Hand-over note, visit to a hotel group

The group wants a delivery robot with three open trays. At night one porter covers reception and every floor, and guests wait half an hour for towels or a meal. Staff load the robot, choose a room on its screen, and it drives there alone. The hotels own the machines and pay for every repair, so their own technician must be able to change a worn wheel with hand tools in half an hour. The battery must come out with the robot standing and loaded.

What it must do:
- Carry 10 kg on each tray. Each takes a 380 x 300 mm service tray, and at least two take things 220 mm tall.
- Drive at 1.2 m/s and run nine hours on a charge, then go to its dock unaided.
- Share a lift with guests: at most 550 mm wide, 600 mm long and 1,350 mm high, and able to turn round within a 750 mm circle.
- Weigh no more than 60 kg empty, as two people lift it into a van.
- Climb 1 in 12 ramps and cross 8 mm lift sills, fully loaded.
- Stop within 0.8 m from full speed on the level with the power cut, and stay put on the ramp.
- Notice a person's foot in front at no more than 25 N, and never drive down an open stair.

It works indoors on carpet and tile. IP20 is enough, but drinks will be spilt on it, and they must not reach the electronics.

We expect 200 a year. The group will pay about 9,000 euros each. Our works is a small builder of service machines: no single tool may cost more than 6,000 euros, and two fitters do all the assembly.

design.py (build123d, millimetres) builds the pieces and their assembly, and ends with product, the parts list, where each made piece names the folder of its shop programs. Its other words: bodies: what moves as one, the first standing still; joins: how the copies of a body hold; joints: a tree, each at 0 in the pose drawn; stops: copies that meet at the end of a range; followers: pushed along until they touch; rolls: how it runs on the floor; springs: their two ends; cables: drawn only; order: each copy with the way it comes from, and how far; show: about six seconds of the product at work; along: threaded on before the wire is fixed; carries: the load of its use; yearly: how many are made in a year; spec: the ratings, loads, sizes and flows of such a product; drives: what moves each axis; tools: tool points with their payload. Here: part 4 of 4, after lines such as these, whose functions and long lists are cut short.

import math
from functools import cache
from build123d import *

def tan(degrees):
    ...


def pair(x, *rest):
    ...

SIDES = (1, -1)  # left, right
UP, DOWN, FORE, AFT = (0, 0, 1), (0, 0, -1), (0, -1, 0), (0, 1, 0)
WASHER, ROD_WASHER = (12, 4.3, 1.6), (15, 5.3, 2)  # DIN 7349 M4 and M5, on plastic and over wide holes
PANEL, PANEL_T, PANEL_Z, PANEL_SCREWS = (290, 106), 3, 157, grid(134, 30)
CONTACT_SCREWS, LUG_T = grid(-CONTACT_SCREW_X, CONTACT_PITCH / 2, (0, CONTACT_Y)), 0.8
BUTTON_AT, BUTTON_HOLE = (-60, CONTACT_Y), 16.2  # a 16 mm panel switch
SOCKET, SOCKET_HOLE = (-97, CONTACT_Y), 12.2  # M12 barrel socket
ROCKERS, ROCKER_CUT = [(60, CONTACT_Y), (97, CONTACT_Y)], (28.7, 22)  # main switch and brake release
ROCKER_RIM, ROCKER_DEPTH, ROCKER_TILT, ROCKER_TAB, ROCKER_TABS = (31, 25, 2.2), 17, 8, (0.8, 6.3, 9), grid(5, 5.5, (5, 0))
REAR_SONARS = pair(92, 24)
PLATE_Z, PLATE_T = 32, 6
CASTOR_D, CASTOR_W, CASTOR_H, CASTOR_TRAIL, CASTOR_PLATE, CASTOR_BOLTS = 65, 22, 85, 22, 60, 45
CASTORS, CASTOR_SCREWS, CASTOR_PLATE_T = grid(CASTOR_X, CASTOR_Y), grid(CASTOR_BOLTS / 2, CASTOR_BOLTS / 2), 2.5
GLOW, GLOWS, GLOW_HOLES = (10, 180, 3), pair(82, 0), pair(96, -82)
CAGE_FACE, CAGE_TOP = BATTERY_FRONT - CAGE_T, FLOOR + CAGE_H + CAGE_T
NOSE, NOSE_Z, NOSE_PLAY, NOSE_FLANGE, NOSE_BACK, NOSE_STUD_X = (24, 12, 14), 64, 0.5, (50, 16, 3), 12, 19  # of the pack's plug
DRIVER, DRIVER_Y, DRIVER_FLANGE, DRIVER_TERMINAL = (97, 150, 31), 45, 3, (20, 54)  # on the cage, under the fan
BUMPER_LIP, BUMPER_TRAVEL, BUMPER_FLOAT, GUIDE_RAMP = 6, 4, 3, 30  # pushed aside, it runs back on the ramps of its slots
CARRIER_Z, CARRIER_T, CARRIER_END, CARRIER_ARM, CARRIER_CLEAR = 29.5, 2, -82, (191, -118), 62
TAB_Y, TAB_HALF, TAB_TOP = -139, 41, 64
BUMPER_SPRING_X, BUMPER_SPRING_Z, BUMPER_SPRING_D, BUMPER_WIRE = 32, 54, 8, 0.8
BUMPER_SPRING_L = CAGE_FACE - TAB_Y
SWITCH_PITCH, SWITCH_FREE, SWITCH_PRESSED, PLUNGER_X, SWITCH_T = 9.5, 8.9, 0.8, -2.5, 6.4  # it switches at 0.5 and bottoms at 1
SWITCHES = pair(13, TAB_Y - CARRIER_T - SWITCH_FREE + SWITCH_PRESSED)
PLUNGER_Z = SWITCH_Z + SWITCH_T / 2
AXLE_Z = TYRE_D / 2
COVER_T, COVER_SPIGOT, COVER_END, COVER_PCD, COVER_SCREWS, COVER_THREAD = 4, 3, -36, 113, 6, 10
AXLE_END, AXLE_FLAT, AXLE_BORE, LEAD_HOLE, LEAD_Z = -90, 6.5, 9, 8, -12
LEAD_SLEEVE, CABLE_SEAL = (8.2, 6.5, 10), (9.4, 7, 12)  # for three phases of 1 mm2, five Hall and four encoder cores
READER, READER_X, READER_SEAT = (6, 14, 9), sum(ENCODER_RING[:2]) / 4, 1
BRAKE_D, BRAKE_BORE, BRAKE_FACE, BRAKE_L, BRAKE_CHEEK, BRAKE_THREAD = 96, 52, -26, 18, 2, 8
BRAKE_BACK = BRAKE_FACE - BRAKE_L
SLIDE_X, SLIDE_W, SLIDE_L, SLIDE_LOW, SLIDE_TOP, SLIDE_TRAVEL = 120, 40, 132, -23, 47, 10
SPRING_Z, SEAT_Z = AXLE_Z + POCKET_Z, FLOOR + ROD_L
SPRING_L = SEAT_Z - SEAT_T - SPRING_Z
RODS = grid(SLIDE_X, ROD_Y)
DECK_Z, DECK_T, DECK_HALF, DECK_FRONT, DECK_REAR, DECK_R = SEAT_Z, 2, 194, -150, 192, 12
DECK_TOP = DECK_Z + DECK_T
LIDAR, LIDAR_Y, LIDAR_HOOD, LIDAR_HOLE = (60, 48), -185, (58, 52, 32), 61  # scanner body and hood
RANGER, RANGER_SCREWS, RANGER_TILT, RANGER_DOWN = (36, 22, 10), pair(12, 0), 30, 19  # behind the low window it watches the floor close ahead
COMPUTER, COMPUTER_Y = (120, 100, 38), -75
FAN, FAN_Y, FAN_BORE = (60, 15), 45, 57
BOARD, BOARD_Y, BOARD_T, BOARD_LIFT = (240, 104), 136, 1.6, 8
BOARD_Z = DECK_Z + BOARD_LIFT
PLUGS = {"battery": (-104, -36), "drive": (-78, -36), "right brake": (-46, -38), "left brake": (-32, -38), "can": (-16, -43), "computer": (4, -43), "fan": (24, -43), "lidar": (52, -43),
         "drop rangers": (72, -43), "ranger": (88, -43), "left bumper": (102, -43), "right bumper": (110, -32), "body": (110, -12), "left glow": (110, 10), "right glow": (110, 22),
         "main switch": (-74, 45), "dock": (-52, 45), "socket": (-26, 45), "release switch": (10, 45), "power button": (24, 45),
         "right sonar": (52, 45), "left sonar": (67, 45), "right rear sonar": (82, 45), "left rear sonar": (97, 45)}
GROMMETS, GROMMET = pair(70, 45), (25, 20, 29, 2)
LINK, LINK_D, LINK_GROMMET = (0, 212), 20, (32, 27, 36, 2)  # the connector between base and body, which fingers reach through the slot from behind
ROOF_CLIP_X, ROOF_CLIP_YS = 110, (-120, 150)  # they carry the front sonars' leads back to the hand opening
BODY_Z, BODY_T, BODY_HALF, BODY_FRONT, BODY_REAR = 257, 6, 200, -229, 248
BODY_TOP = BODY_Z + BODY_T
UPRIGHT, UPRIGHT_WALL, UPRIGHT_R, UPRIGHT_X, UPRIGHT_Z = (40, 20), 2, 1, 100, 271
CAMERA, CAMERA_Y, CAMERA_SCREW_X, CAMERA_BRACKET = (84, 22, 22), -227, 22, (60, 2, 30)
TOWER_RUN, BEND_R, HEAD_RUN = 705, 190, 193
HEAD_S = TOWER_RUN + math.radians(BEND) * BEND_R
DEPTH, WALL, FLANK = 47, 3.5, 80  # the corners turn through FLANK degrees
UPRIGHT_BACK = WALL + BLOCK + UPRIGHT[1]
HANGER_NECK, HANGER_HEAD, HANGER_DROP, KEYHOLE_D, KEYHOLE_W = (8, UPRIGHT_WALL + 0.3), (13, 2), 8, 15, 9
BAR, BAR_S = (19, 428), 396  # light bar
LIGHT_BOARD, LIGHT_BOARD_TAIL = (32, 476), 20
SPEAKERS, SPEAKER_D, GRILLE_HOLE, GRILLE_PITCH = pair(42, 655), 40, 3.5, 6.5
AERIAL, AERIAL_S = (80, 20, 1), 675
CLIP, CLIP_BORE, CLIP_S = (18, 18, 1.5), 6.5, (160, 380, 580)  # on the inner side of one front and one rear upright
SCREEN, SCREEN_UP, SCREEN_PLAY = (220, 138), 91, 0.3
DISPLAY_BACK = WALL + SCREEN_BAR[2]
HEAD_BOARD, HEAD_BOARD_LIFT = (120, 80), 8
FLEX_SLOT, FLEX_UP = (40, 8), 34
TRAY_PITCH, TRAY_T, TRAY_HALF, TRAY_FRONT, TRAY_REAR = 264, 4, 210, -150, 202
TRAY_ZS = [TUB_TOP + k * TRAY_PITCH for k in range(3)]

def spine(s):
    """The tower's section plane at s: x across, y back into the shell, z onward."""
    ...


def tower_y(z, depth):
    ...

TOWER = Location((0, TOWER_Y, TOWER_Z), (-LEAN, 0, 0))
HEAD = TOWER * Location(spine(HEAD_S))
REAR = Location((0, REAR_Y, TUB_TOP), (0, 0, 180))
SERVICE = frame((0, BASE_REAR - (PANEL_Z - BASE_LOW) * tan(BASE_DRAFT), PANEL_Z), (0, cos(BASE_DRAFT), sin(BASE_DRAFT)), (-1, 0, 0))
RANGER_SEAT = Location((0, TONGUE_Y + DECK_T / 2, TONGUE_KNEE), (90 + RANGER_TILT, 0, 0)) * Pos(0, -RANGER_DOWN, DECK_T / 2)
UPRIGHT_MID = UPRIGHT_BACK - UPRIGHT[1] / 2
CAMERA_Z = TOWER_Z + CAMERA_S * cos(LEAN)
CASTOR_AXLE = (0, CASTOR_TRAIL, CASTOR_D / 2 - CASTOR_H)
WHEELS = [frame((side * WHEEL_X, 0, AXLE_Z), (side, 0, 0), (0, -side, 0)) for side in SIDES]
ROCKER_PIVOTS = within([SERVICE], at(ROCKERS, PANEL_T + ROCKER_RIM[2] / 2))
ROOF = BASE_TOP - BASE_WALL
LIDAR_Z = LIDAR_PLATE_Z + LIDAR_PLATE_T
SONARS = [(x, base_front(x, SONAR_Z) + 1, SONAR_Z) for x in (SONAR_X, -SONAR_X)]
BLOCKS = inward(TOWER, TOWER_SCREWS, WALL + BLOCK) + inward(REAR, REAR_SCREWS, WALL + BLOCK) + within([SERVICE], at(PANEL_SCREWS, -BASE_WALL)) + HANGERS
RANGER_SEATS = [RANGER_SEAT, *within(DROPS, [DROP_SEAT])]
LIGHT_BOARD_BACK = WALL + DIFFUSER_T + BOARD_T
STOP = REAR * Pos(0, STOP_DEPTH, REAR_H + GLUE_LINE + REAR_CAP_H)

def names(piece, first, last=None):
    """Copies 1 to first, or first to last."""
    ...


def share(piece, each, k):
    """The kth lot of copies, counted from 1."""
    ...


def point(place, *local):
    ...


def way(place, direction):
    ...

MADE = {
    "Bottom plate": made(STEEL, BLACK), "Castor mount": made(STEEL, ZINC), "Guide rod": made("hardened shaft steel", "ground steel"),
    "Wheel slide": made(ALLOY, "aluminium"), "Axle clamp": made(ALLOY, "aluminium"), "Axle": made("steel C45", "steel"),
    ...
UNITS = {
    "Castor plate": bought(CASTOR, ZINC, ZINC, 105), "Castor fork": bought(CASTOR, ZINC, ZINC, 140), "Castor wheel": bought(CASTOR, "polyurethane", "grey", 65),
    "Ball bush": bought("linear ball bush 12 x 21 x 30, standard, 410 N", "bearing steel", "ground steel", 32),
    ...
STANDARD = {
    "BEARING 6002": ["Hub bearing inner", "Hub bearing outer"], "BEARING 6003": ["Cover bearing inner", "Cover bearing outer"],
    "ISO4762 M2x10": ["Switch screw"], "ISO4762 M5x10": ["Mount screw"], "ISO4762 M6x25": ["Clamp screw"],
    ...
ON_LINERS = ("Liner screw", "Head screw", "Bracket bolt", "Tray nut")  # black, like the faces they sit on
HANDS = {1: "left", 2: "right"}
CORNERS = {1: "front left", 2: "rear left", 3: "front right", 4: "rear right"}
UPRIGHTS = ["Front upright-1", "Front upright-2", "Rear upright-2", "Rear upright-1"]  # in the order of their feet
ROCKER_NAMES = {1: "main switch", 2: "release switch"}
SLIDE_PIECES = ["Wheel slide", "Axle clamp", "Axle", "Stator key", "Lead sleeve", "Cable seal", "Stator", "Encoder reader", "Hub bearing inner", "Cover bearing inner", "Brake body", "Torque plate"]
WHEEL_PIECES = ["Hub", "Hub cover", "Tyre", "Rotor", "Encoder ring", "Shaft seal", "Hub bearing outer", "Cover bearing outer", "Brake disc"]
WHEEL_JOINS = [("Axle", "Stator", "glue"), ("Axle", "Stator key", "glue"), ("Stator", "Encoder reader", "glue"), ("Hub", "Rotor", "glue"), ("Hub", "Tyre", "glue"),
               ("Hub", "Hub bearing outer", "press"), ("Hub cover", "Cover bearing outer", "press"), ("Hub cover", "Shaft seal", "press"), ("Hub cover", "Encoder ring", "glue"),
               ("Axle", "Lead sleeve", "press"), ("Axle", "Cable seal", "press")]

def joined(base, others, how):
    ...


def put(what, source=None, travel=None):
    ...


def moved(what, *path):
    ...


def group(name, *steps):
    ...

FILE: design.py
def drive_steps(k):
    """One hub motor and its slide. The rods find their places in the bushes before they are screwed tight; the wheel goes in from below.
    A pilot pin in the rod's thread leads each seat down, 21 mm against 55 N, until its circlip is in."""
    side, hand = SIDES[k - 1], HANDS[k]
    out, back = (side, 0, 0), (-side, 0, 0)
    return [
        group(f"{hand} hub", put(f"Hub-{k}"), put([f"Hub bearing outer-{k}", f"Hub bearing inner-{k}"], back, 60), put(f"Rotor-{k}", back, 50), put(f"Tyre-{k}", back, 60)),
        group(f"{hand} cover", put(f"Hub cover-{k}"), put([f"Cover bearing outer-{k}", f"Cover bearing inner-{k}"], out, 30), put(f"Encoder ring-{k}", out, 20), put(f"Shaft seal-{k}", back, 20)),
        group(f"{hand} brake", put([f"Brake body-{k}", f"Brake disc-{k}"]), put(f"Torque plate-{k}", back, 20), put(share("Brake screw", 3, k), back, 20)),
        group(f"{hand} drive", put(f"Axle-{k}"), put([f"Stator key-{k}", f"Lead sleeve-{k}"], DOWN, 20), put(f"Stator-{k}", out, 60), put(f"Encoder reader-{k}", back, 90),
              put(f"@{hand} cover", back, 80), put(f"@{hand} hub", out, 70), put(share("Cover screw", COVER_SCREWS, k), back, 80),
              put(f"@{hand} brake", back, 80), put(f"Cable seal-{k}", back, 20)),
        group(f"{hand} slide", put(f"Wheel slide-{k}"), put(share("Ball bush", 4, k)[::2], DOWN, 40), put(share("Ball bush", 4, k)[1::2], UP, 40)),
        put(share("Guide rod", 2, k), UP, 20), put(share("Rebound stop", 2, k), UP, 140), put(f"@{hand} slide", UP, 130),
        put(share("Rod washer", 2, k), DOWN, 40), put(share("Rod screw", 2, k), DOWN, 40),
        *[put(share(piece, 2, k), UP, 60) for piece in ("Bump stop", "Wheel spring", "Spring seat", "Rod circlip")],
        put(f"@{hand} drive", DOWN, 170), put(f"Axle clamp-{k}", DOWN, 80), put(share("Clamp screw", 4, k), DOWN, 100),
    ]


def castor_steps(k):
    return [group(f"castor {k}", put(f"Castor mount-{k}"), put(share("Castor nut", 4, k), UP, 20),
                  put([f"Castor plate-{k}", f"Castor fork-{k}", f"Castor wheel-{k}"], DOWN, 80), put(share("Castor screw", 4, k), DOWN, 100)),
            put(f"@castor {k}", UP, 120)]


def upright_steps(k):
    """Two pins go through the tube, a foot is pressed onto them from each side, and two bolts hold all together."""
    out = SIDES[(k - 1) % 2]
    return [*[group(f"foot {n}", put(f"Upright foot-{n}"), put(share("Foot nut", 2, n), UP, 110)) for n in (2 * k - 1, 2 * k)],
            group(f"upright {k}", put(UPRIGHTS[k - 1]), put(share("Upright pin", 2, k), (out, 0, 0), 60), put(f"@foot {2 * k - 1}", (-1, 0, 0), 50), put(f"@foot {2 * k}", (1, 0, 0), 50),
                  put(share("Upright bolt", 2, k), (out, 0, 0), 100), put(share("Upright nut", 2, k), (-out, 0, 0), 50))]


def hung(what, place):
    """A shell goes onto its uprights a little high, and drops into their keyholes."""
    return moved(what, way(place, (0, 0, HANGER_DROP)), way(place, (0, -400, 0)))


PANEL_OUT, PANEL_IN = way(SERVICE, UP), way(SERVICE, DOWN)
TOWER_OUT, TOWER_IN, HEAD_OUT, HEAD_IN = way(TOWER, FORE), way(TOWER, AFT), way(HEAD, FORE), way(HEAD, AFT)

ORDER = [
    put("Bottom plate-1"),
    *[step for k in CORNERS for step in castor_steps(k)], put(names("Mount screw", 16), UP, 80),
    *drive_steps(1), *drive_steps(2),
    group("bumper", put("Bumper carrier-1"), put(names("Spring stud", 3, 4), FORE, 20), moved("Bumper-1", (0, 0, -30))),
    put("@bumper", DOWN, 90), put(names("Bumper guide", 4), DOWN, 50), put(names("Guide screw", 4), DOWN, 50),
    group("cage", put("Battery cage-1"), put(names("Spring stud", 2) + names("Cage stud", 2), AFT, 360), put(names("Cage stud", 3, 6), DOWN, 70),
          put("Battery plug-1", FORE, 30), put(names("Cage nut", 2), FORE, 30), put(names("Bumper spring", 2), FORE, 50), put("Motor driver-1", UP, 30), put(names("Cage nut", 3, 6), UP, 50)),
    moved("@cage", (0, 12, 0), (0, 0, 150)), put(names("Cage screw", 4), UP, 150),
    group("switches", put("Switch plate-1"), *[put([f"Bumper switch-{k}", f"Switch plunger-{k}"], UP, 20) for k in HANDS], put(names("Switch screw", 4), UP, 30)),
    moved("@switches", (0, -10, 0), (0, 0, 150)), put(names("Switch plate screw", 2), UP, 150), put(names("Plate sleeve", 2), UP, 150),
    put(names("Underglow strip", 2), DOWN, 50),
    group("rear skirt", put("Rear skirt-1"), put(names("Hatch nut", 2), FORE, 30)),
    put(["Left skirt-1", "Right skirt-1", "@rear skirt"], UP, 150), put(names("Skirt screw", 12), UP, 150),
    put(names("Lower post", 4), UP, 150), put(names("Post screw", 4), DOWN, 70),
    group("scanner", put("Lidar plate-1"), put("Lidar-1", UP, 20), put(names("Lidar screw", 4), DOWN, 20)),
    group("deck", put("Deck-1"), put(names("Deck nut", 12), DOWN, 100), put(names("Board standoff", 8), DOWN, 100), put(names("Grommet", 2), UP, 30),
          put(names("Shell standoff", 4), UP, 30), put(names("Shell screw", 4), DOWN, 100),
          put("Infrared ranger-1", way(RANGER_SEAT, UP), 30), moved(names("Ranger screw", 2), way(RANGER_SEAT, (0, 0, -20)), (0, 0, -60)),
          put("Control board-1", UP, 80), put(names("Board screw", 8), UP, 80), put("Navigation computer-1", UP, 80), put(names("Computer screw", 4), UP, 80),
          put(["Fan frame-1", "Fan rotor-1"], UP, 80), put(names("Fan screw", 4), UP, 80),
          put(names("Lidar spacer", 4), UP, 80), put("@scanner", UP, 80), put(names("Lidar plate screw", 4), UP, 110)),
    put("@deck", UP, 120), put(names("Upper post", 4), UP, 130), put(names("Rod screw", 5, 8), UP, 130),
    *[group(f"block {k}", put(f"Shell block-{k}"), put(f"Block insert-{k}", way(place, UP), 20)) for k, place in enumerate(BLOCKS, 1)],
    group("base shell", put("Base shell-1"), moved("Low window-1", (0, 30, 0), (0, 0, -90)), moved(names("Sonar", 2), (0, 30, 0), (0, 0, -150)),
          put([f"@block {k}" for k in range(13, 17)], PANEL_IN, 40), put(names("Roof clip", 4), DOWN, 200), put(["Link grommet-1", *names("Post grommet", 4)], UP, 20)),
    put("@base shell", UP, 240), put(names("Shell washer", 5, 8), UP, 60), put(names("Shell screw", 5, 8), UP, 60), put("Lidar collar-1", UP, 40),
    group("camera", put("Camera bracket-1"), put("Depth camera-1", FORE, 20), put(names("Camera screw", 2), AFT, 50)),
    *[group(f"{corner} drop ranger", put(f"Drop bracket-{k}"), put(f"Infrared ranger-{k + 1}", way(RANGER_SEATS[k], UP), 20), put(share("Ranger screw", 2, k + 1), way(RANGER_SEATS[k], DOWN), 40))
      for k, corner in CORNERS.items()],
    *[step for k in range(1, 5) for step in upright_steps(k)],
    group("body frame", put("Body plate-1"), put(names("Tub standoff", 4), UP, 60), put(names("Standoff screw", 4), DOWN, 30), put("@camera", UP, 60), put(names("Camera bracket screw", 2), UP, 60),
          put([f"@{corner} drop ranger" for corner in CORNERS.values()], DOWN, 40), put(names("Drop bracket screw", 8), DOWN, 30),
          put("Body socket-1", DOWN, 30), put("Body socket nut-1", UP, 60), put("Body plug-1", DOWN, 30),
          put(["@upright 3", "@upright 4"], UP, 70), put(names("Foot screw", 9, 16), DOWN, 50), put("Tub-1", UP, 740),
          put(["@upright 1", "@upright 2"], FORE, 140), put(names("Foot screw", 8), DOWN, 50)),
    put("@body frame", UP, 70), put(names("Post screw", 5, 8), UP, 100),
    put(names("Cable clip", 3), TOWER_OUT, 80), put(names("Cable clip", 4, 6), AFT, 60),
    moved(names("Front tray bracket", 2), (0, 20, 0), (400, 0, 0)), moved(names("Rear tray bracket", 2), (0, -20, 0), (400, 0, 0)),
    put(names("Bracket bolt", 4) + names("Liner sleeve", 6), TOWER_IN, 90), put(names("Bracket sleeve", 4), TOWER_OUT, 120), put(names("Bracket nut", 4), TOWER_OUT, 120),
    put(names("Bracket bolt", 5, 8) + names("Liner sleeve", 7, 12), FORE, 110), put(names("Bracket sleeve", 5, 8), AFT, 70), put(names("Bracket nut", 5, 8), AFT, 70),
    group("screen bracket", put("Screen bracket-1"), put(names("Head standoff", 4) + names("Liner post", 4), HEAD_OUT, 50), put("Screen computer-1", HEAD_IN, 50), put(names("Head board screw", 4), HEAD_IN, 50)),
    group("tower", put("Tower shell-1"), put([f"@block {k}" for k in (*range(1, 7), 17, 18)], TOWER_IN, 300),
          put(names("Shell hanger", 2), TOWER_IN, 300), put(names("Hanger screw", 2), TOWER_IN, 300), put(["Camera window-1", "Light bar diffuser-1", "Aerial-1"], TOWER_IN, 300),
          put(names("Diffuser insert", 4), TOWER_IN, 300), put("Light board-1", TOWER_IN, 300), put(names("Light board screw", 4), TOWER_IN, 300), put("Screen bezel-1", HEAD_OUT, 30),
          put(names("Screen bar", 2), HEAD_IN, 120), put(names("Bar insert", 4), HEAD_IN, 120), put("Screen gasket-1", HEAD_IN, 120), put("Touch display-1", HEAD_IN, 120),
          put("@screen bracket", HEAD_IN, 120), put(names("Screen screw", 4), HEAD_IN, 120)),
    hung("@tower", TOWER),
    group("tower liner", put("Tower liner-1"), put(names("Speaker", 2), TOWER_OUT, 30), put("Tower seal-1", TOWER_IN, 30)),
    moved("@tower liner", (0, 75, 0), (450, 0, 0)), put(names("Liner washer", 6), TOWER_IN, 90), put(names("Liner screw", 6), TOWER_IN, 90),
    put(names("Head screw", 4), HEAD_IN, 60), put("Head cap-1", TOWER_IN, 30),
    group("rear cover", put("Rear cover-1"), put([f"@block {k}" for k in (*range(7, 13), 19, 20)], FORE, 70), put(names("Shell hanger", 3, 4), FORE, 70), put(names("Hanger screw", 3, 4), FORE, 70)),
    hung("@rear cover", REAR),
    group("rear liner", put("Rear liner-1"), put("Liner seal-1", DOWN, 20)),
    moved("@rear liner", (0, -85, 0), (450, 0, 0)), put(names("Liner washer", 7, 12), FORE, 110), put(names("Liner screw", 7, 12), FORE, 110),
    group("rear cap", put("Rear cap-1"), put(["Stop button-1", "Stop head-1"], UP, 60), put("Stop nut-1", DOWN, 60)), put("@rear cap", UP, 260),
    moved(names("Tray", 3), (0, 0, 2), (480, 0, 0)), put(names("Bottom tray screw", 4) + names("Tray screw", 8), UP, 40),
    put(names("Tray washer", 8), DOWN, 40), put(names("Tray nut", 8), DOWN, 40),
    moved(names("Mat", 3), (0, 0, 20), (480, 0, 0)),
    group("panel", put("Contact panel-1"), put(names("Dock contact", 2), PANEL_OUT, 30), put(names("Shell washer", 4), PANEL_IN, 60),
          put(names("Ring terminal", 2), PANEL_IN, 60), put(names("Contact screw", 4), PANEL_IN, 60), put(names("Sonar", 3, 4), PANEL_IN, 60),
          put(["Push button-1", "Button cap-1"], PANEL_OUT, 60), put("Button nut-1", PANEL_IN, 60), put("Charging socket-1", PANEL_OUT, 50), put("Socket nut-1", PANEL_IN, 60),
          *[put([f"Rocker switch-{k}", f"Rocker-{k}"], PANEL_OUT, 50) for k in ROCKER_NAMES]),
    put("@panel", PANEL_OUT, 60), put(names("Shell washer", 9, 12), PANEL_OUT, 40), put(names("Panel screw", 4), PANEL_OUT, 40),
    group("hatch", put("Battery hatch-1"), put("Battery pad-1", FORE, 20)), put("Battery-1", AFT, 390), put("@hatch", AFT, 50), put(names("Hatch screw", 2), AFT, 50),
]


def cable(d, finish, *points):
    """A cable along straight runs with bends of three diameters' radius. A point is on the frame, or is (body, point)."""
    bodies, spots = zip(*[(p[0], Vector(*p[1])) if isinstance(p[0], str) else ("frame", Vector(*p)) for p in points])
    runs = [(b - a).normalized() for a, b in zip(spots, spots[1:])]
    through = [[bodies[0], list(spots[0]), list(runs[0])]]
    for body, spot, a, b in zip(bodies[1:], spots[1:], runs, runs[1:]):
        lead = 3.3 * d * tan(a.get_angle(b) / 2)
        through += [[body, list(spot - a * lead), list(a)], [body, list(spot + b * lead), list(b)]] if lead > 0.5 else [[body, list(spot), list(a)]]
    return {"d": d, "finish": finish, "through": through + [[bodies[-1], list(spots[-1]), list(runs[-1])]]}


def plug(name, z):
    """From a socket of the control board straight up to the height z."""
    x, y = PLUGS[name]
    return (x, BOARD_Y + y, BOARD_Z + BOARD_T), (x, BOARD_Y + y, z)


def drop(k, dx, dy, high, low):
    """Down through a grommet."""
    x, y = GROMMETS[k]
    return (x + dx, y + dy, high), (x + dx, y + dy, low)


def tower_run(x, depth, *places):
    return [point(TOWER * Location(spine(s)), x, depth, 0) for s in places]


def motor_cables(k):
    """The cable, whose loop lets the wheel spring and come down out of its slide; and inside the hub three phases, the Hall cores and the encoder's."""
    side, slide, wheel = SIDES[k - 1], f"{HANDS[k]} slide", WHEELS[k - 1]
    terminal, high, winding = (side * DRIVER_TERMINAL[0], DRIVER_Y - DRIVER_TERMINAL[1]), DRIVER_TOP + 25, 33

    def inside(*local):
        return slide, point(wheel, *local)

    def core(x, out):
        return inside(x, -out, LEAD_Z - 10), inside(x, -out, LEAD_Z + out)

    return [cable(CABLE_SEAL[1], "black rubber", inside(0, 0, LEAD_Z - 10), inside(0, 0, AXLE_END - 26), (side * 72, -92, 92), (side * 72, -92, high), (*terminal, high), (*terminal, DRIVER_TOP)),
            *[cable(2, finish, *core(x, 0), inside(x, winding, LEAD_Z)) for x, finish in ((-2, "yellow plastic"), (0, "green plastic"), (2, "blue plastic"))],
            cable(2, "grey plastic", *core(-1, 2), inside(-1, winding, LEAD_Z + 2)),
            cable(2, "grey plastic", *core(1, 2), inside(1, 21, LEAD_Z + 2), inside(READER_X, 21, LEAD_Z + 2), inside(READER_X, READER[1] / 2, LEAD_Z + 2))]


def on_panel(x, y, z):
    """A terminal behind the service panel, and the place from which its lead comes."""
    return point(SERVICE, x, y, z - 12), point(SERVICE, x, y, z)


def rocker_tab(k, tab):
    return on_panel(*(a + b for a, b in zip(ROCKERS[k - 1], ROCKER_TABS[tab])), PANEL_T - ROCKER_DEPTH - ROCKER_TAB[2])


def dock_lug(k):
    x, y = CONTACT_SCREWS[k]
    return [point(SERVICE, x + dx, y, -WASHER[2] - 2.45 - dz) for dx, dz in ((32 + 6 * k, 22), (32 + 6 * k, 0), (18.3, 0))]


def service_cable(d, finish, name, low, ends, dx=0):
    """From a socket of the control board down into a loop that is long enough to take the service panel off."""
    (x, y, z), (_, _, high) = plug(name, 199)
    return cable(d, finish, (x + dx, y, z), (x + dx, y, high), (x + dx, LOOP_Y, high), (x + dx, LOOP_Y, low), (*ends[0][:2], low), *ends)


def brake_cable(k):
    """Out of the top of the brake, over the slide between its springs, and in a loop up through the deck."""
    slide, middle, over = f"{HANDS[k]} slide", BRAKE_BACK + 6, -SLIDE_TOP - 15
    on_slide = [(slide, point(WHEELS[k - 1], 0, y, z)) for y, z in ((-BRAKE_D / 2, middle), (over, middle), (over, AXLE_END - 8))]
    return cable(3, "white rubber", *on_slide, (SIDES[k - 1] * 86, 14, 106), *drop(k - 1, 6, -3, 190, 106)[::-1], *plug(f"{HANDS[k]} brake", 190)[::-1])


def drop_cable(k):
    """From the top of a drop ranger, under the tub to the body connector."""
    side, rear = SIDES[(k - 1) // 2], k % 2 == 0
    start, (x, y, _) = point(RANGER_SEATS[k], 0, RANGER[1] / 2, RANGER[2] / 2), point(RANGER_SEATS[k], 0, RANGER[1] + 5, RANGER[2] / 2)
    run = [(side * 112, 138, 285), (side * 44, 150, 279)] if rear else [(side * 30, 140, 279)]
    end = (LINK[0] + side * 4, LINK[1] + 7.5) if rear else (LINK[0] + side * 5, LINK[1] + 4)
    return cable(2.5, "grey rubber", start, (x, y, 291), *run, (*end, 281), (*end, LINK_TOP))


DRIVER_TOP, DRIVER_BACK = CAGE_TOP + DRIVER[2] + 4, DRIVER_Y + DRIVER_TERMINAL[1]
COMPUTER_BACK, COMPUTER_PORT_Z = COMPUTER_Y + COMPUTER[1] / 2 + 2, DECK_TOP + 16
LINK_TOP, LINK_LOW = BODY_TOP + 8, BODY_Z - 42
BEND_S = [TOWER_RUN + (HEAD_S - TOWER_RUN) * k / 4 for k in range(4)]
HEAD_PORT = SCREEN_UP - HEAD_BOARD[1] / 2
LOOP_Y, PLUG_Y, CLIP_Z = DECK_REAR + 11, CAGE_FACE - NOSE_BACK / 2, ROOF - CLIP[2] - CLIP_BORE / 2
CLIP_X = UPRIGHT_X - UPRIGHT[0] / 2 - CLIP[2] - CLIP_BORE / 2

# Battery rail, 25.9 V, 30 A fuse: battery to control board; through the feed relay and the drive relay to the motor driver (2 x 15 A peak), whose two
#   cables carry the phases, Hall sensors and encoder of each hub motor through its axle. CAN commands the driver: 0.5 m/s2 up and 1 m/s2 down at most,
#   and 0.6 m/s on a slope. The drive relay closes first, and charges the driver from the system rail through a fuse, a diode and 10 ohm; nothing flows back.
#   The controller reads that voltage at each start, and so finds a welded contact.
# Stop circuit, 12 V, 0.2 A: one contact of the stop button lies in the coils of feed, drive and brake relay, and in the driver's stop input; the other goes
#   to the controller. Pressed, it parts the driver's power stage from every supply and lets the brakes close, whatever the controller does.
# Brake rail, 25.9 V, 1.3 A to open and 0.15 A to hold: from the system rail through the brake relay, by a cable to each brake. Without it their springs
#   give 107 N at the tyres: with the rolling drag, 1.5 m/s2 and 0.5 m from 1.2 m/s with 30 kg, and they hold 82 kg on 1 in 12 (67 N). The controller closes them at each halt.
#   For pushing, one pole of the release switch bridges the brake relay; the other holds the drive relay off, and tells the controller.
# System rail, 25.9 V, 3 A: 5 A fuse and main switch, then navigation computer, brakes and converters. With the switch off all relays drop, and nothing draws on the battery.
# Charge rail, 29.4 V, 4 A: charging socket or dock contacts, each sensed and behind its own diodes, through a 7.5 A fuse to the battery, even a flat one.
# 12 V rail, 2 A of a 3 A converter: lidar, fan, underglow, relays, the driver's logic, and through the body connector the screen computer and light board.
# 5 V rail, 0.6 A of a 3 A converter: four sonars, the low ranger and, through the body connector, the four drop rangers on one bus; 3.3 V from it for controller,
#   inertial sensor, bumper switches and power button. When a drop ranger loses the floor, the brakes stop the robot: 0.6 m with 0.1 s of delay, in the 0.8 m that it looks ahead.
# The navigation computer commands the controller over RS-232, reads lidar and depth camera, and talks to the screen computer, which drives display,
#   speakers and aerial. The three blade fuses and the plugs of all that sits in the base shell lie behind the service panel.
CABLES = [
    cable(6, "red rubber", (0, PLUG_Y, NOSE_Z + NOSE_FLANGE[1] / 2), (0, PLUG_Y, 132), (-60, -70, 132), *drop(1, -3.5, -3, 206, 132)[::-1], *plug("battery", 206)[::-1]),
    cable(6, "orange rubber", *plug("drive", 196), *drop(1, 2, 2, 196, 143), (-DRIVER_TERMINAL[0], DRIVER_BACK, 143), (-DRIVER_TERMINAL[0], DRIVER_BACK, DRIVER_TOP)),
    cable(4, "grey rubber", *plug("can", 212), *drop(0, -5, 3, 212, 140), (DRIVER_TERMINAL[0], DRIVER_BACK, 140), (DRIVER_TERMINAL[0], DRIVER_BACK, DRIVER_TOP)),
    *motor_cables(1), *motor_cables(2),
    *map(brake_cable, HANDS), *map(drop_cable, CORNERS), service_cable(3, "white rubber", "release switch", 104, rocker_tab(2, 0), -3),
    cable(4, "black rubber", *plug("computer", 200), (-44, 40, 200), (-44, 5, COMPUTER_PORT_Z), (-44, COMPUTER_BACK, COMPUTER_PORT_Z)),
    cable(2, "red rubber", *plug("fan", 186), (42, 60, 186), (42, 60, DECK_TOP + 8), (FAN[0] / 2, 60, DECK_TOP + 8)),
    cable(3, "black rubber", *plug("lidar", 206), (2, -110, 208), (2, LIDAR_Y + LIDAR[0] / 2 + 10, LIDAR_Z + 36)),
    cable(4, "blue rubber", (-22, COMPUTER_BACK, COMPUTER_PORT_Z), (-22, -7, COMPUTER_PORT_Z), (-22, -7, LIDAR_Z + 36), (-3, -110, LIDAR_Z + 36), (-3, LIDAR_Y + LIDAR[0] / 2 + 10, LIDAR_Z + 36)),
    *[cable(4, "grey rubber", *plug(name, 202), (PLUGS[name][0], turn, 202), (side * ROOF_CLIP_X, turn, CLIP_Z), (side * ROOF_CLIP_X, -160, CLIP_Z), (x, -200, z), (x, y + 16, z))
      for name, turn, side, (x, y, z) in zip(("left sonar", "right sonar"), (222, 228), SIDES, SONARS)],
    cable(3, "grey rubber", *plug("ranger", 182), (92, 60, 182), (84, -140, 172), (58, -200, 172), *[point(RANGER_SEAT, x, 0, RANGER[2] / 2) for x in (58, RANGER[0] / 2)]),
    *[cable(2.5, "grey rubber", *plug(name, high), *drop(0, dx, -5, high, 140), (x, -184, 140), (x, -184, PLUNGER_Z), (x, y - 9.3, PLUNGER_Z))
      for name, high, dx, (x, y) in zip(("left bumper", "right bumper"), (196, 202), (2, -2), [(x + 0.8, y) for x, y in SWITCHES])],
    *[cable(2, "blue rubber", *plug(name, high), *drop(k, dx, 5, high, 130), (x, y, 100), (x, y, PLATE_Z - 8), (end, y + 20, PLATE_Z - GLOW[2]))
      for k, (name, high, dx, (x, y), (end, _)) in enumerate(zip(("left glow", "right glow"), (208, 214), (4, -4), GLOW_HOLES, GLOWS))],
    service_cable(2, "grey rubber", "power button", 112, on_panel(*BUTTON_AT, PANEL_T - 33)),
    service_cable(3, "red rubber", "main switch", 108, rocker_tab(1, 3)), service_cable(2, "grey rubber", "release switch", 116, rocker_tab(2, 3), 3),
    service_cable(3, "red rubber", "socket", 106, on_panel(*SOCKET, PANEL_T - 18.5)),
    service_cable(3, "black rubber", "dock", 100, dock_lug(0), 2), service_cable(3, "red rubber", "dock", 120, dock_lug(1), -2),
    *[service_cable(3, "grey rubber", name, 126, on_panel(x, y, PANEL_T - 17)) for name, (x, y) in zip(("right rear sonar", "left rear sonar"), REAR_SONARS)],
    cable(5, "black rubber", *plug("body", 208), (40, LINK[1], 208), (40, LINK[1], 170), (LINK[0] + 2.5, LINK[1], 170), (LINK[0] + 2.5, LINK[1], LINK_LOW)),  # all three hang in a drip loop
    cable(3, "grey rubber", *plug("drop rangers", 192), (30, LINK[1] + 5, 192), (30, LINK[1] + 5, 164), (LINK[0], LINK[1] + 4, 164), (LINK[0], LINK[1] + 4, LINK_LOW)),
    cable(4, "blue rubber", (44, COMPUTER_BACK, COMPUTER_PORT_Z), (44, 0, COMPUTER_PORT_Z), (44, 60, 200), (-38, LINK[1], 206), (-38, LINK[1], 172),
          (LINK[0] - 2.5, LINK[1], 172), (LINK[0] - 2.5, LINK[1], LINK_LOW)),
    cable(6, "black rubber", (LINK[0], LINK[1] - 4, LINK_TOP), (LINK[0], LINK[1] - 4, 296), (58, -130, 296), (58, tower_y(296, UPRIGHT_MID), 296), *tower_run(58, UPRIGHT_MID, 90),
          *tower_run(CLIP_X, UPRIGHT_MID, CLIP_S[0] - 25, *CLIP_S, 670), *tower_run(58, 24, *BEND_S[1:]), point(HEAD, 33, 27, 0), point(HEAD, 33, 27, HEAD_PORT)),
    cable(3, "blue rubber", (LINK[0] + 6, LINK[1], LINK_TOP), (LINK[0] + 6, LINK[1], 285), (52, -130, 285), (52, -216, CAMERA_Z), (CAMERA[0] / 2, -216, CAMERA_Z)),
    *[cable(1.6, finish, (LINK[0] - 6 + dx, LINK[1], LINK_TOP), (LINK[0] - 6 + dx, LINK[1], 306), (dx - 56, -130, 306), (dx - 56, -210, 306), *tower_run(dx - 56, 22, 110),
            *tower_run(dx, 26, BAR_S - LIGHT_BOARD[1] / 2), *tower_run(dx, LIGHT_BOARD_BACK, BAR_S - LIGHT_BOARD[1] / 2))
      for finish, dx in zip(("red plastic", "black plastic"), SIDES)],
    cable(4, "yellow rubber", (LINK[0], LINK[1] + 5, LINK_TOP), (LINK[0], LINK[1] + 5, 290), point(REAR, 63, UPRIGHT_MID, -26), point(REAR, 63, UPRIGHT_MID, 60),
          *[point(REAR, CLIP_X, UPRIGHT_MID, s) for s in (CLIP_S[0] - 25, *CLIP_S, CLIP_S[-1] + 25)], point(STOP, 0, 0, -56), point(STOP, 0, 0, -34)),
    *[cable(2, "red rubber", point(TOWER, x, UPRIGHT_BACK - 3, s + 15), *tower_run(x / 2, 33, *BEND_S), point(HEAD, math.copysign(11, x), 27, 0), point(HEAD, math.copysign(11, x), 27, HEAD_PORT)) for x, s in SPEAKERS],
    cable(1.2, "black rubber", point(TOWER, -33, WALL + 1, AERIAL_S), *tower_run(-33, 18, *BEND_S), point(HEAD, -33, 27, 0), point(HEAD, -33, 27, HEAD_PORT)),
    cable(0.5, "white plastic", point(HEAD, 0, DISPLAY_BACK, FLEX_UP), point(HEAD, 0, 22.3, FLEX_UP), point(HEAD, 0, 22.3, HEAD_PORT)),
]

product = {
    "name": "Hotel delivery robot with three trays",
    "yearly": 200,
    "pieces": {**{name: {"folder": name.lower().replace(" ", "_"), **piece} for name, piece in MADE.items()}, **UNITS,
               **{name: {"bought": size, **({"finish": "blackened steel"} if name in ON_LINERS else {})} for size, pieces in STANDARD.items() for name in pieces}},
    "bodies": {
        "frame": ["Bottom plate-1"],
        **{f"{hand} slide": [f"{p}-{k}" for p in SLIDE_PIECES] + share("Ball bush", 4, k) + share("Clamp screw", 4, k) + share("Brake screw", 3, k) for k, hand in HANDS.items()},
        **{f"{hand} wheel": [f"{p}-{k}" for p in WHEEL_PIECES] + share("Cover screw", COVER_SCREWS, k) for k, hand in HANDS.items()},
        **{f"{corner} fork": [f"Castor fork-{k}"] for k, corner in CORNERS.items()},
        **{f"{corner} castor": [f"Castor wheel-{k}"] for k, corner in CORNERS.items()},
        "bumper": ["Bumper-1", "Bumper carrier-1", *names("Spring stud", 3, 4)],
        **{f"{hand} plunger": [f"Switch plunger-{k}"] for k, hand in HANDS.items()},
        **{name: [f"Rocker-{k}"] for k, name in ROCKER_NAMES.items()},
        "power button": ["Button cap-1"], "stop button": ["Stop head-1"], "fan": ["Fan rotor-1"],
    },
    "joins": [
        *[[f"{b}-{k}", f"{a}-{k}", how] for k in HANDS for a, b, how in WHEEL_JOINS],
        *[join for k in HANDS for join in joined(f"Wheel slide-{k}", share("Ball bush", 4, k), "glue")],
        *[[f"{stop}-{k}", f"Guide rod-{k}", "press"] for k in range(1, 5) for stop in ("Bump stop", "Rebound stop")],
        *[[f"Rod circlip-{k}", f"Guide rod-{k}", "snap"] for k in range(1, 5)],
        ["Tower seal-1", "Tower liner-1", "glue"], ["Lidar collar-1", "Base shell-1", "glue"], *joined("Base shell-1", names("Post grommet", 4), "snap"),
        *[[f"Post grommet-{k}", f"Upper post-{k}", "press"] for k in range(1, 5)],
        ["Bumper-1", "Bumper carrier-1", "glue"], ["Battery pad-1", "Battery hatch-1", "glue"], ["Liner seal-1", "Rear liner-1", "glue"],
        *[join for k in CORNERS for join in joined(f"Castor mount-{k}", share("Castor nut", 4, k), "press")],
        *joined("Battery cage-1", names("Spring stud", 2) + names("Cage stud", 6), "press"), *joined("Bumper carrier-1", names("Spring stud", 3, 4), "press"),
        *joined("Rear skirt-1", names("Hatch nut", 2), "press"), *joined("Bottom plate-1", names("Plate sleeve", 2), "press"), *joined("Bottom plate-1", names("Underglow strip", 2), "glue"),
        *joined("Deck-1", names("Deck nut", 12) + names("Board standoff", 8), "press"), *joined("Deck-1", names("Grommet", 2), "snap"),  # nuts, studs and standoffs in sheet are clinched
        *joined("Base shell-1", ["Low window-1", *names("Sonar", 2), *names("Shell block", 13, 16), *names("Roof clip", 4)], "glue"), ["Link grommet-1", "Base shell-1", "snap"],
        *joined("Contact panel-1", names("Sonar", 3, 4), "glue"), *joined("Contact panel-1", names("Rocker switch", 2), "snap"),
        *[join for k in range(1, 5) for part in (UPRIGHTS[k - 1], *share("Upright foot", 2, k)) for join in joined(part, share("Upright pin", 2, k), "press")],
        *[join for k in range(1, 9) for join in joined(f"Upright foot-{k}", share("Foot nut", 2, k), "press")],
        *[[f"Mat-{k}", f"Tray-{k}", "rests"] for k in (1, 2, 3)],
        *joined("Tower shell-1", [*names("Shell block", 6), *names("Shell block", 17, 18), *names("Screen bar", 2), "Camera window-1", "Light bar diffuser-1", "Aerial-1", "Screen bezel-1", "Head cap-1"], "glue"),
        *joined("Rear cover-1", [*names("Shell block", 7, 12), *names("Shell block", 19, 20), "Rear cap-1"], "glue"), *joined("Tower liner-1", names("Speaker", 2), "glue"),
        *[[sleeve, post, "glue"] for sleeve, post in zip(names("Liner sleeve", 12), 3 * names("Front upright", 2) + 3 * names("Rear upright", 2))],
        *[[f"Block insert-{k}", f"Shell block-{k}", "press"] for k in range(1, len(BLOCKS) + 1)],  # knurled and melted in
        *[join for k in (1, 2) for join in joined(f"Screen bar-{k}", share("Bar insert", 2, k), "press")],  # knurled and melted in
        *joined("Light bar diffuser-1", names("Diffuser insert", 4), "press"),  # knurled and melted in
        *joined("Front upright-1", names("Cable clip", 3), "glue"), *joined("Rear upright-1", names("Cable clip", 4, 6), "glue"),
        *joined("Screen bracket-1", names("Head standoff", 4) + names("Liner post", 4), "press"), ["Screen gasket-1", "Screen bezel-1", "glue"],
    ],
    "joints": [
        *[{"name": f"{hand} suspension", "type": "slide", "on": "frame", "moves": f"{hand} slide", "at": [*RODS[2 * k - 1], AXLE_Z], "axis": list(UP), "range": [-SLIDE_TRAVEL, SLIDE_TRAVEL]} for k, hand in HANDS.items()],  # below 0 the wheel drops into a dip in the floor
        *[{"name": f"{hand} drive", "type": "hinge", "on": f"{hand} slide", "moves": f"{hand} wheel", "at": point(WHEELS[k - 1]), "axis": [1, 0, 0]} for k, hand in HANDS.items()],
        *[{"name": f"{corner} swivel", "type": "hinge", "on": "frame", "moves": f"{corner} fork", "at": [*CASTORS[k - 1], CASTOR_H], "axis": list(UP)} for k, corner in CORNERS.items()],
        *[{"name": f"{corner} roll", "type": "hinge", "on": f"{corner} fork", "moves": f"{corner} castor", "at": point(Pos(*CASTORS[k - 1], CASTOR_H), *CASTOR_AXLE), "axis": [1, 0, 0]} for k, corner in CORNERS.items()],
        {"name": "bumper", "type": "slide", "on": "frame", "moves": "bumper", "at": [0, TAB_Y, CARRIER_Z], "axis": list(AFT), "range": [0, BUMPER_TRAVEL]},  # pressed back, it also floats 3 to each side
        *[{"name": f"{hand} plunger", "type": "slide", "on": "frame", "moves": f"{hand} plunger", "at": [SWITCHES[k - 1][0] + PLUNGER_X, TAB_Y, PLUNGER_Z], "axis": list(AFT), "range": [0, SWITCH_PRESSED]} for k, hand in HANDS.items()],
        {"name": "power button", "type": "slide", "on": "frame", "moves": "power button", "at": point(SERVICE, *BUTTON_AT, PANEL_T), "axis": PANEL_IN, "range": [0, 2.5]},
        *[{"name": name, "type": "hinge", "on": "frame", "moves": name, "at": point(ROCKER_PIVOTS[k - 1]), "axis": way(SERVICE, AFT), "range": [0, 2 * ROCKER_TILT]} for k, name in ROCKER_NAMES.items()],  # at 0 the main switch is on and the release switch off
        {"name": "stop button", "type": "slide", "on": "frame", "moves": "stop button", "at": point(STOP), "axis": list(DOWN), "range": [0, 4]},  # it latches, and a turn frees it
        {"name": "fan", "type": "hinge", "on": "frame", "moves": "fan", "at": [0, FAN_Y, DECK_TOP], "axis": list(UP)},  # its own motor turns it
    ],
    "stops": [
        *[{"joint": f"{hand} suspension", "at": sign * SLIDE_TRAVEL, "between": [f"Wheel slide-{k}", f"{stop}-{2 * k}"]} for k, hand in HANDS.items() for sign, stop in ((1, "Bump stop"), (-1, "Rebound stop"))],
        *[{"joint": "bumper", "at": end, "between": ["Bumper carrier-1", "Bumper guide-3"]} for end in (0, BUMPER_TRAVEL)],
    ],
    "followers": [{"joint": f"{hand} plunger", "between": [f"Switch plunger-{k}", "Bumper carrier-1"], "toward": 1} for k, hand in HANDS.items()],
    "springs": [
        *[{"copy": f"Wheel spring-{k}", "from": [f"{HANDS[(k + 1) // 2]} slide", [*rod, SPRING_Z]], "to": ["frame", [*rod, SPRING_Z + SPRING_L]]} for k, rod in enumerate(RODS, 1)],
        *[{"copy": f"Bumper spring-{k}", "from": ["bumper", [x, TAB_Y, BUMPER_SPRING_Z]], "to": ["frame", [x, TAB_Y + BUMPER_SPRING_L, BUMPER_SPRING_Z]]} for k, (x,) in zip(HANDS, pair(BUMPER_SPRING_X))],
    ],
    "drives": [{"joint": f"{hand} drive", "by": [f"Stator-{k}", f"Rotor-{k}"], "rated": 5.6, "peak": 12, "speed": 917, "brake": True} for k, hand in HANDS.items()],
    "tools": [{"on": f"Tray-{k}", "at": [0, (TRAY_FRONT + TRAY_REAR) / 2, z + TRAY_T], "payload_kg": 10} for k, z in enumerate(TRAY_ZS, 1)],
    "carries": [{"on": [f"Tray-{k}"], "newtons": 100} for k in (1, 2, 3)],
    "rolls": {"along": list(FORE), "wheels": [[f"{hand} drive", f"Tyre-{k}"] for k, hand in HANDS.items()] + [[f"{corner} roll", f"Castor wheel-{k}"] for k, corner in CORNERS.items()]},
    "cables": CABLES,
    "order": ORDER,
    "show": [
        {"light": True, "seconds": 0.5},
        {"move": {"roll": 600}, "seconds": 2},
        {"move": {"left suspension": SLIDE_TRAVEL, "right suspension": SLIDE_TRAVEL}, "seconds": 0.4},
        {"move": {"left suspension": 0, "right suspension": 0}, "seconds": 0.4},
        {"move": {"bumper": BUMPER_TRAVEL}, "seconds": 0.3},
        {"move": {"bumper": 0, **{f"{corner} swivel": 180 for corner in CORNERS.values()}}, "seconds": 0.9},
        {"move": {"roll": 0}, "seconds": 2},
    ],
    "spec": {"size": [None, None, 1200], "volts": 25.9, "watts": 57.8, "run_hours": 9, "ip": 20,
             "grams": 50000},
}
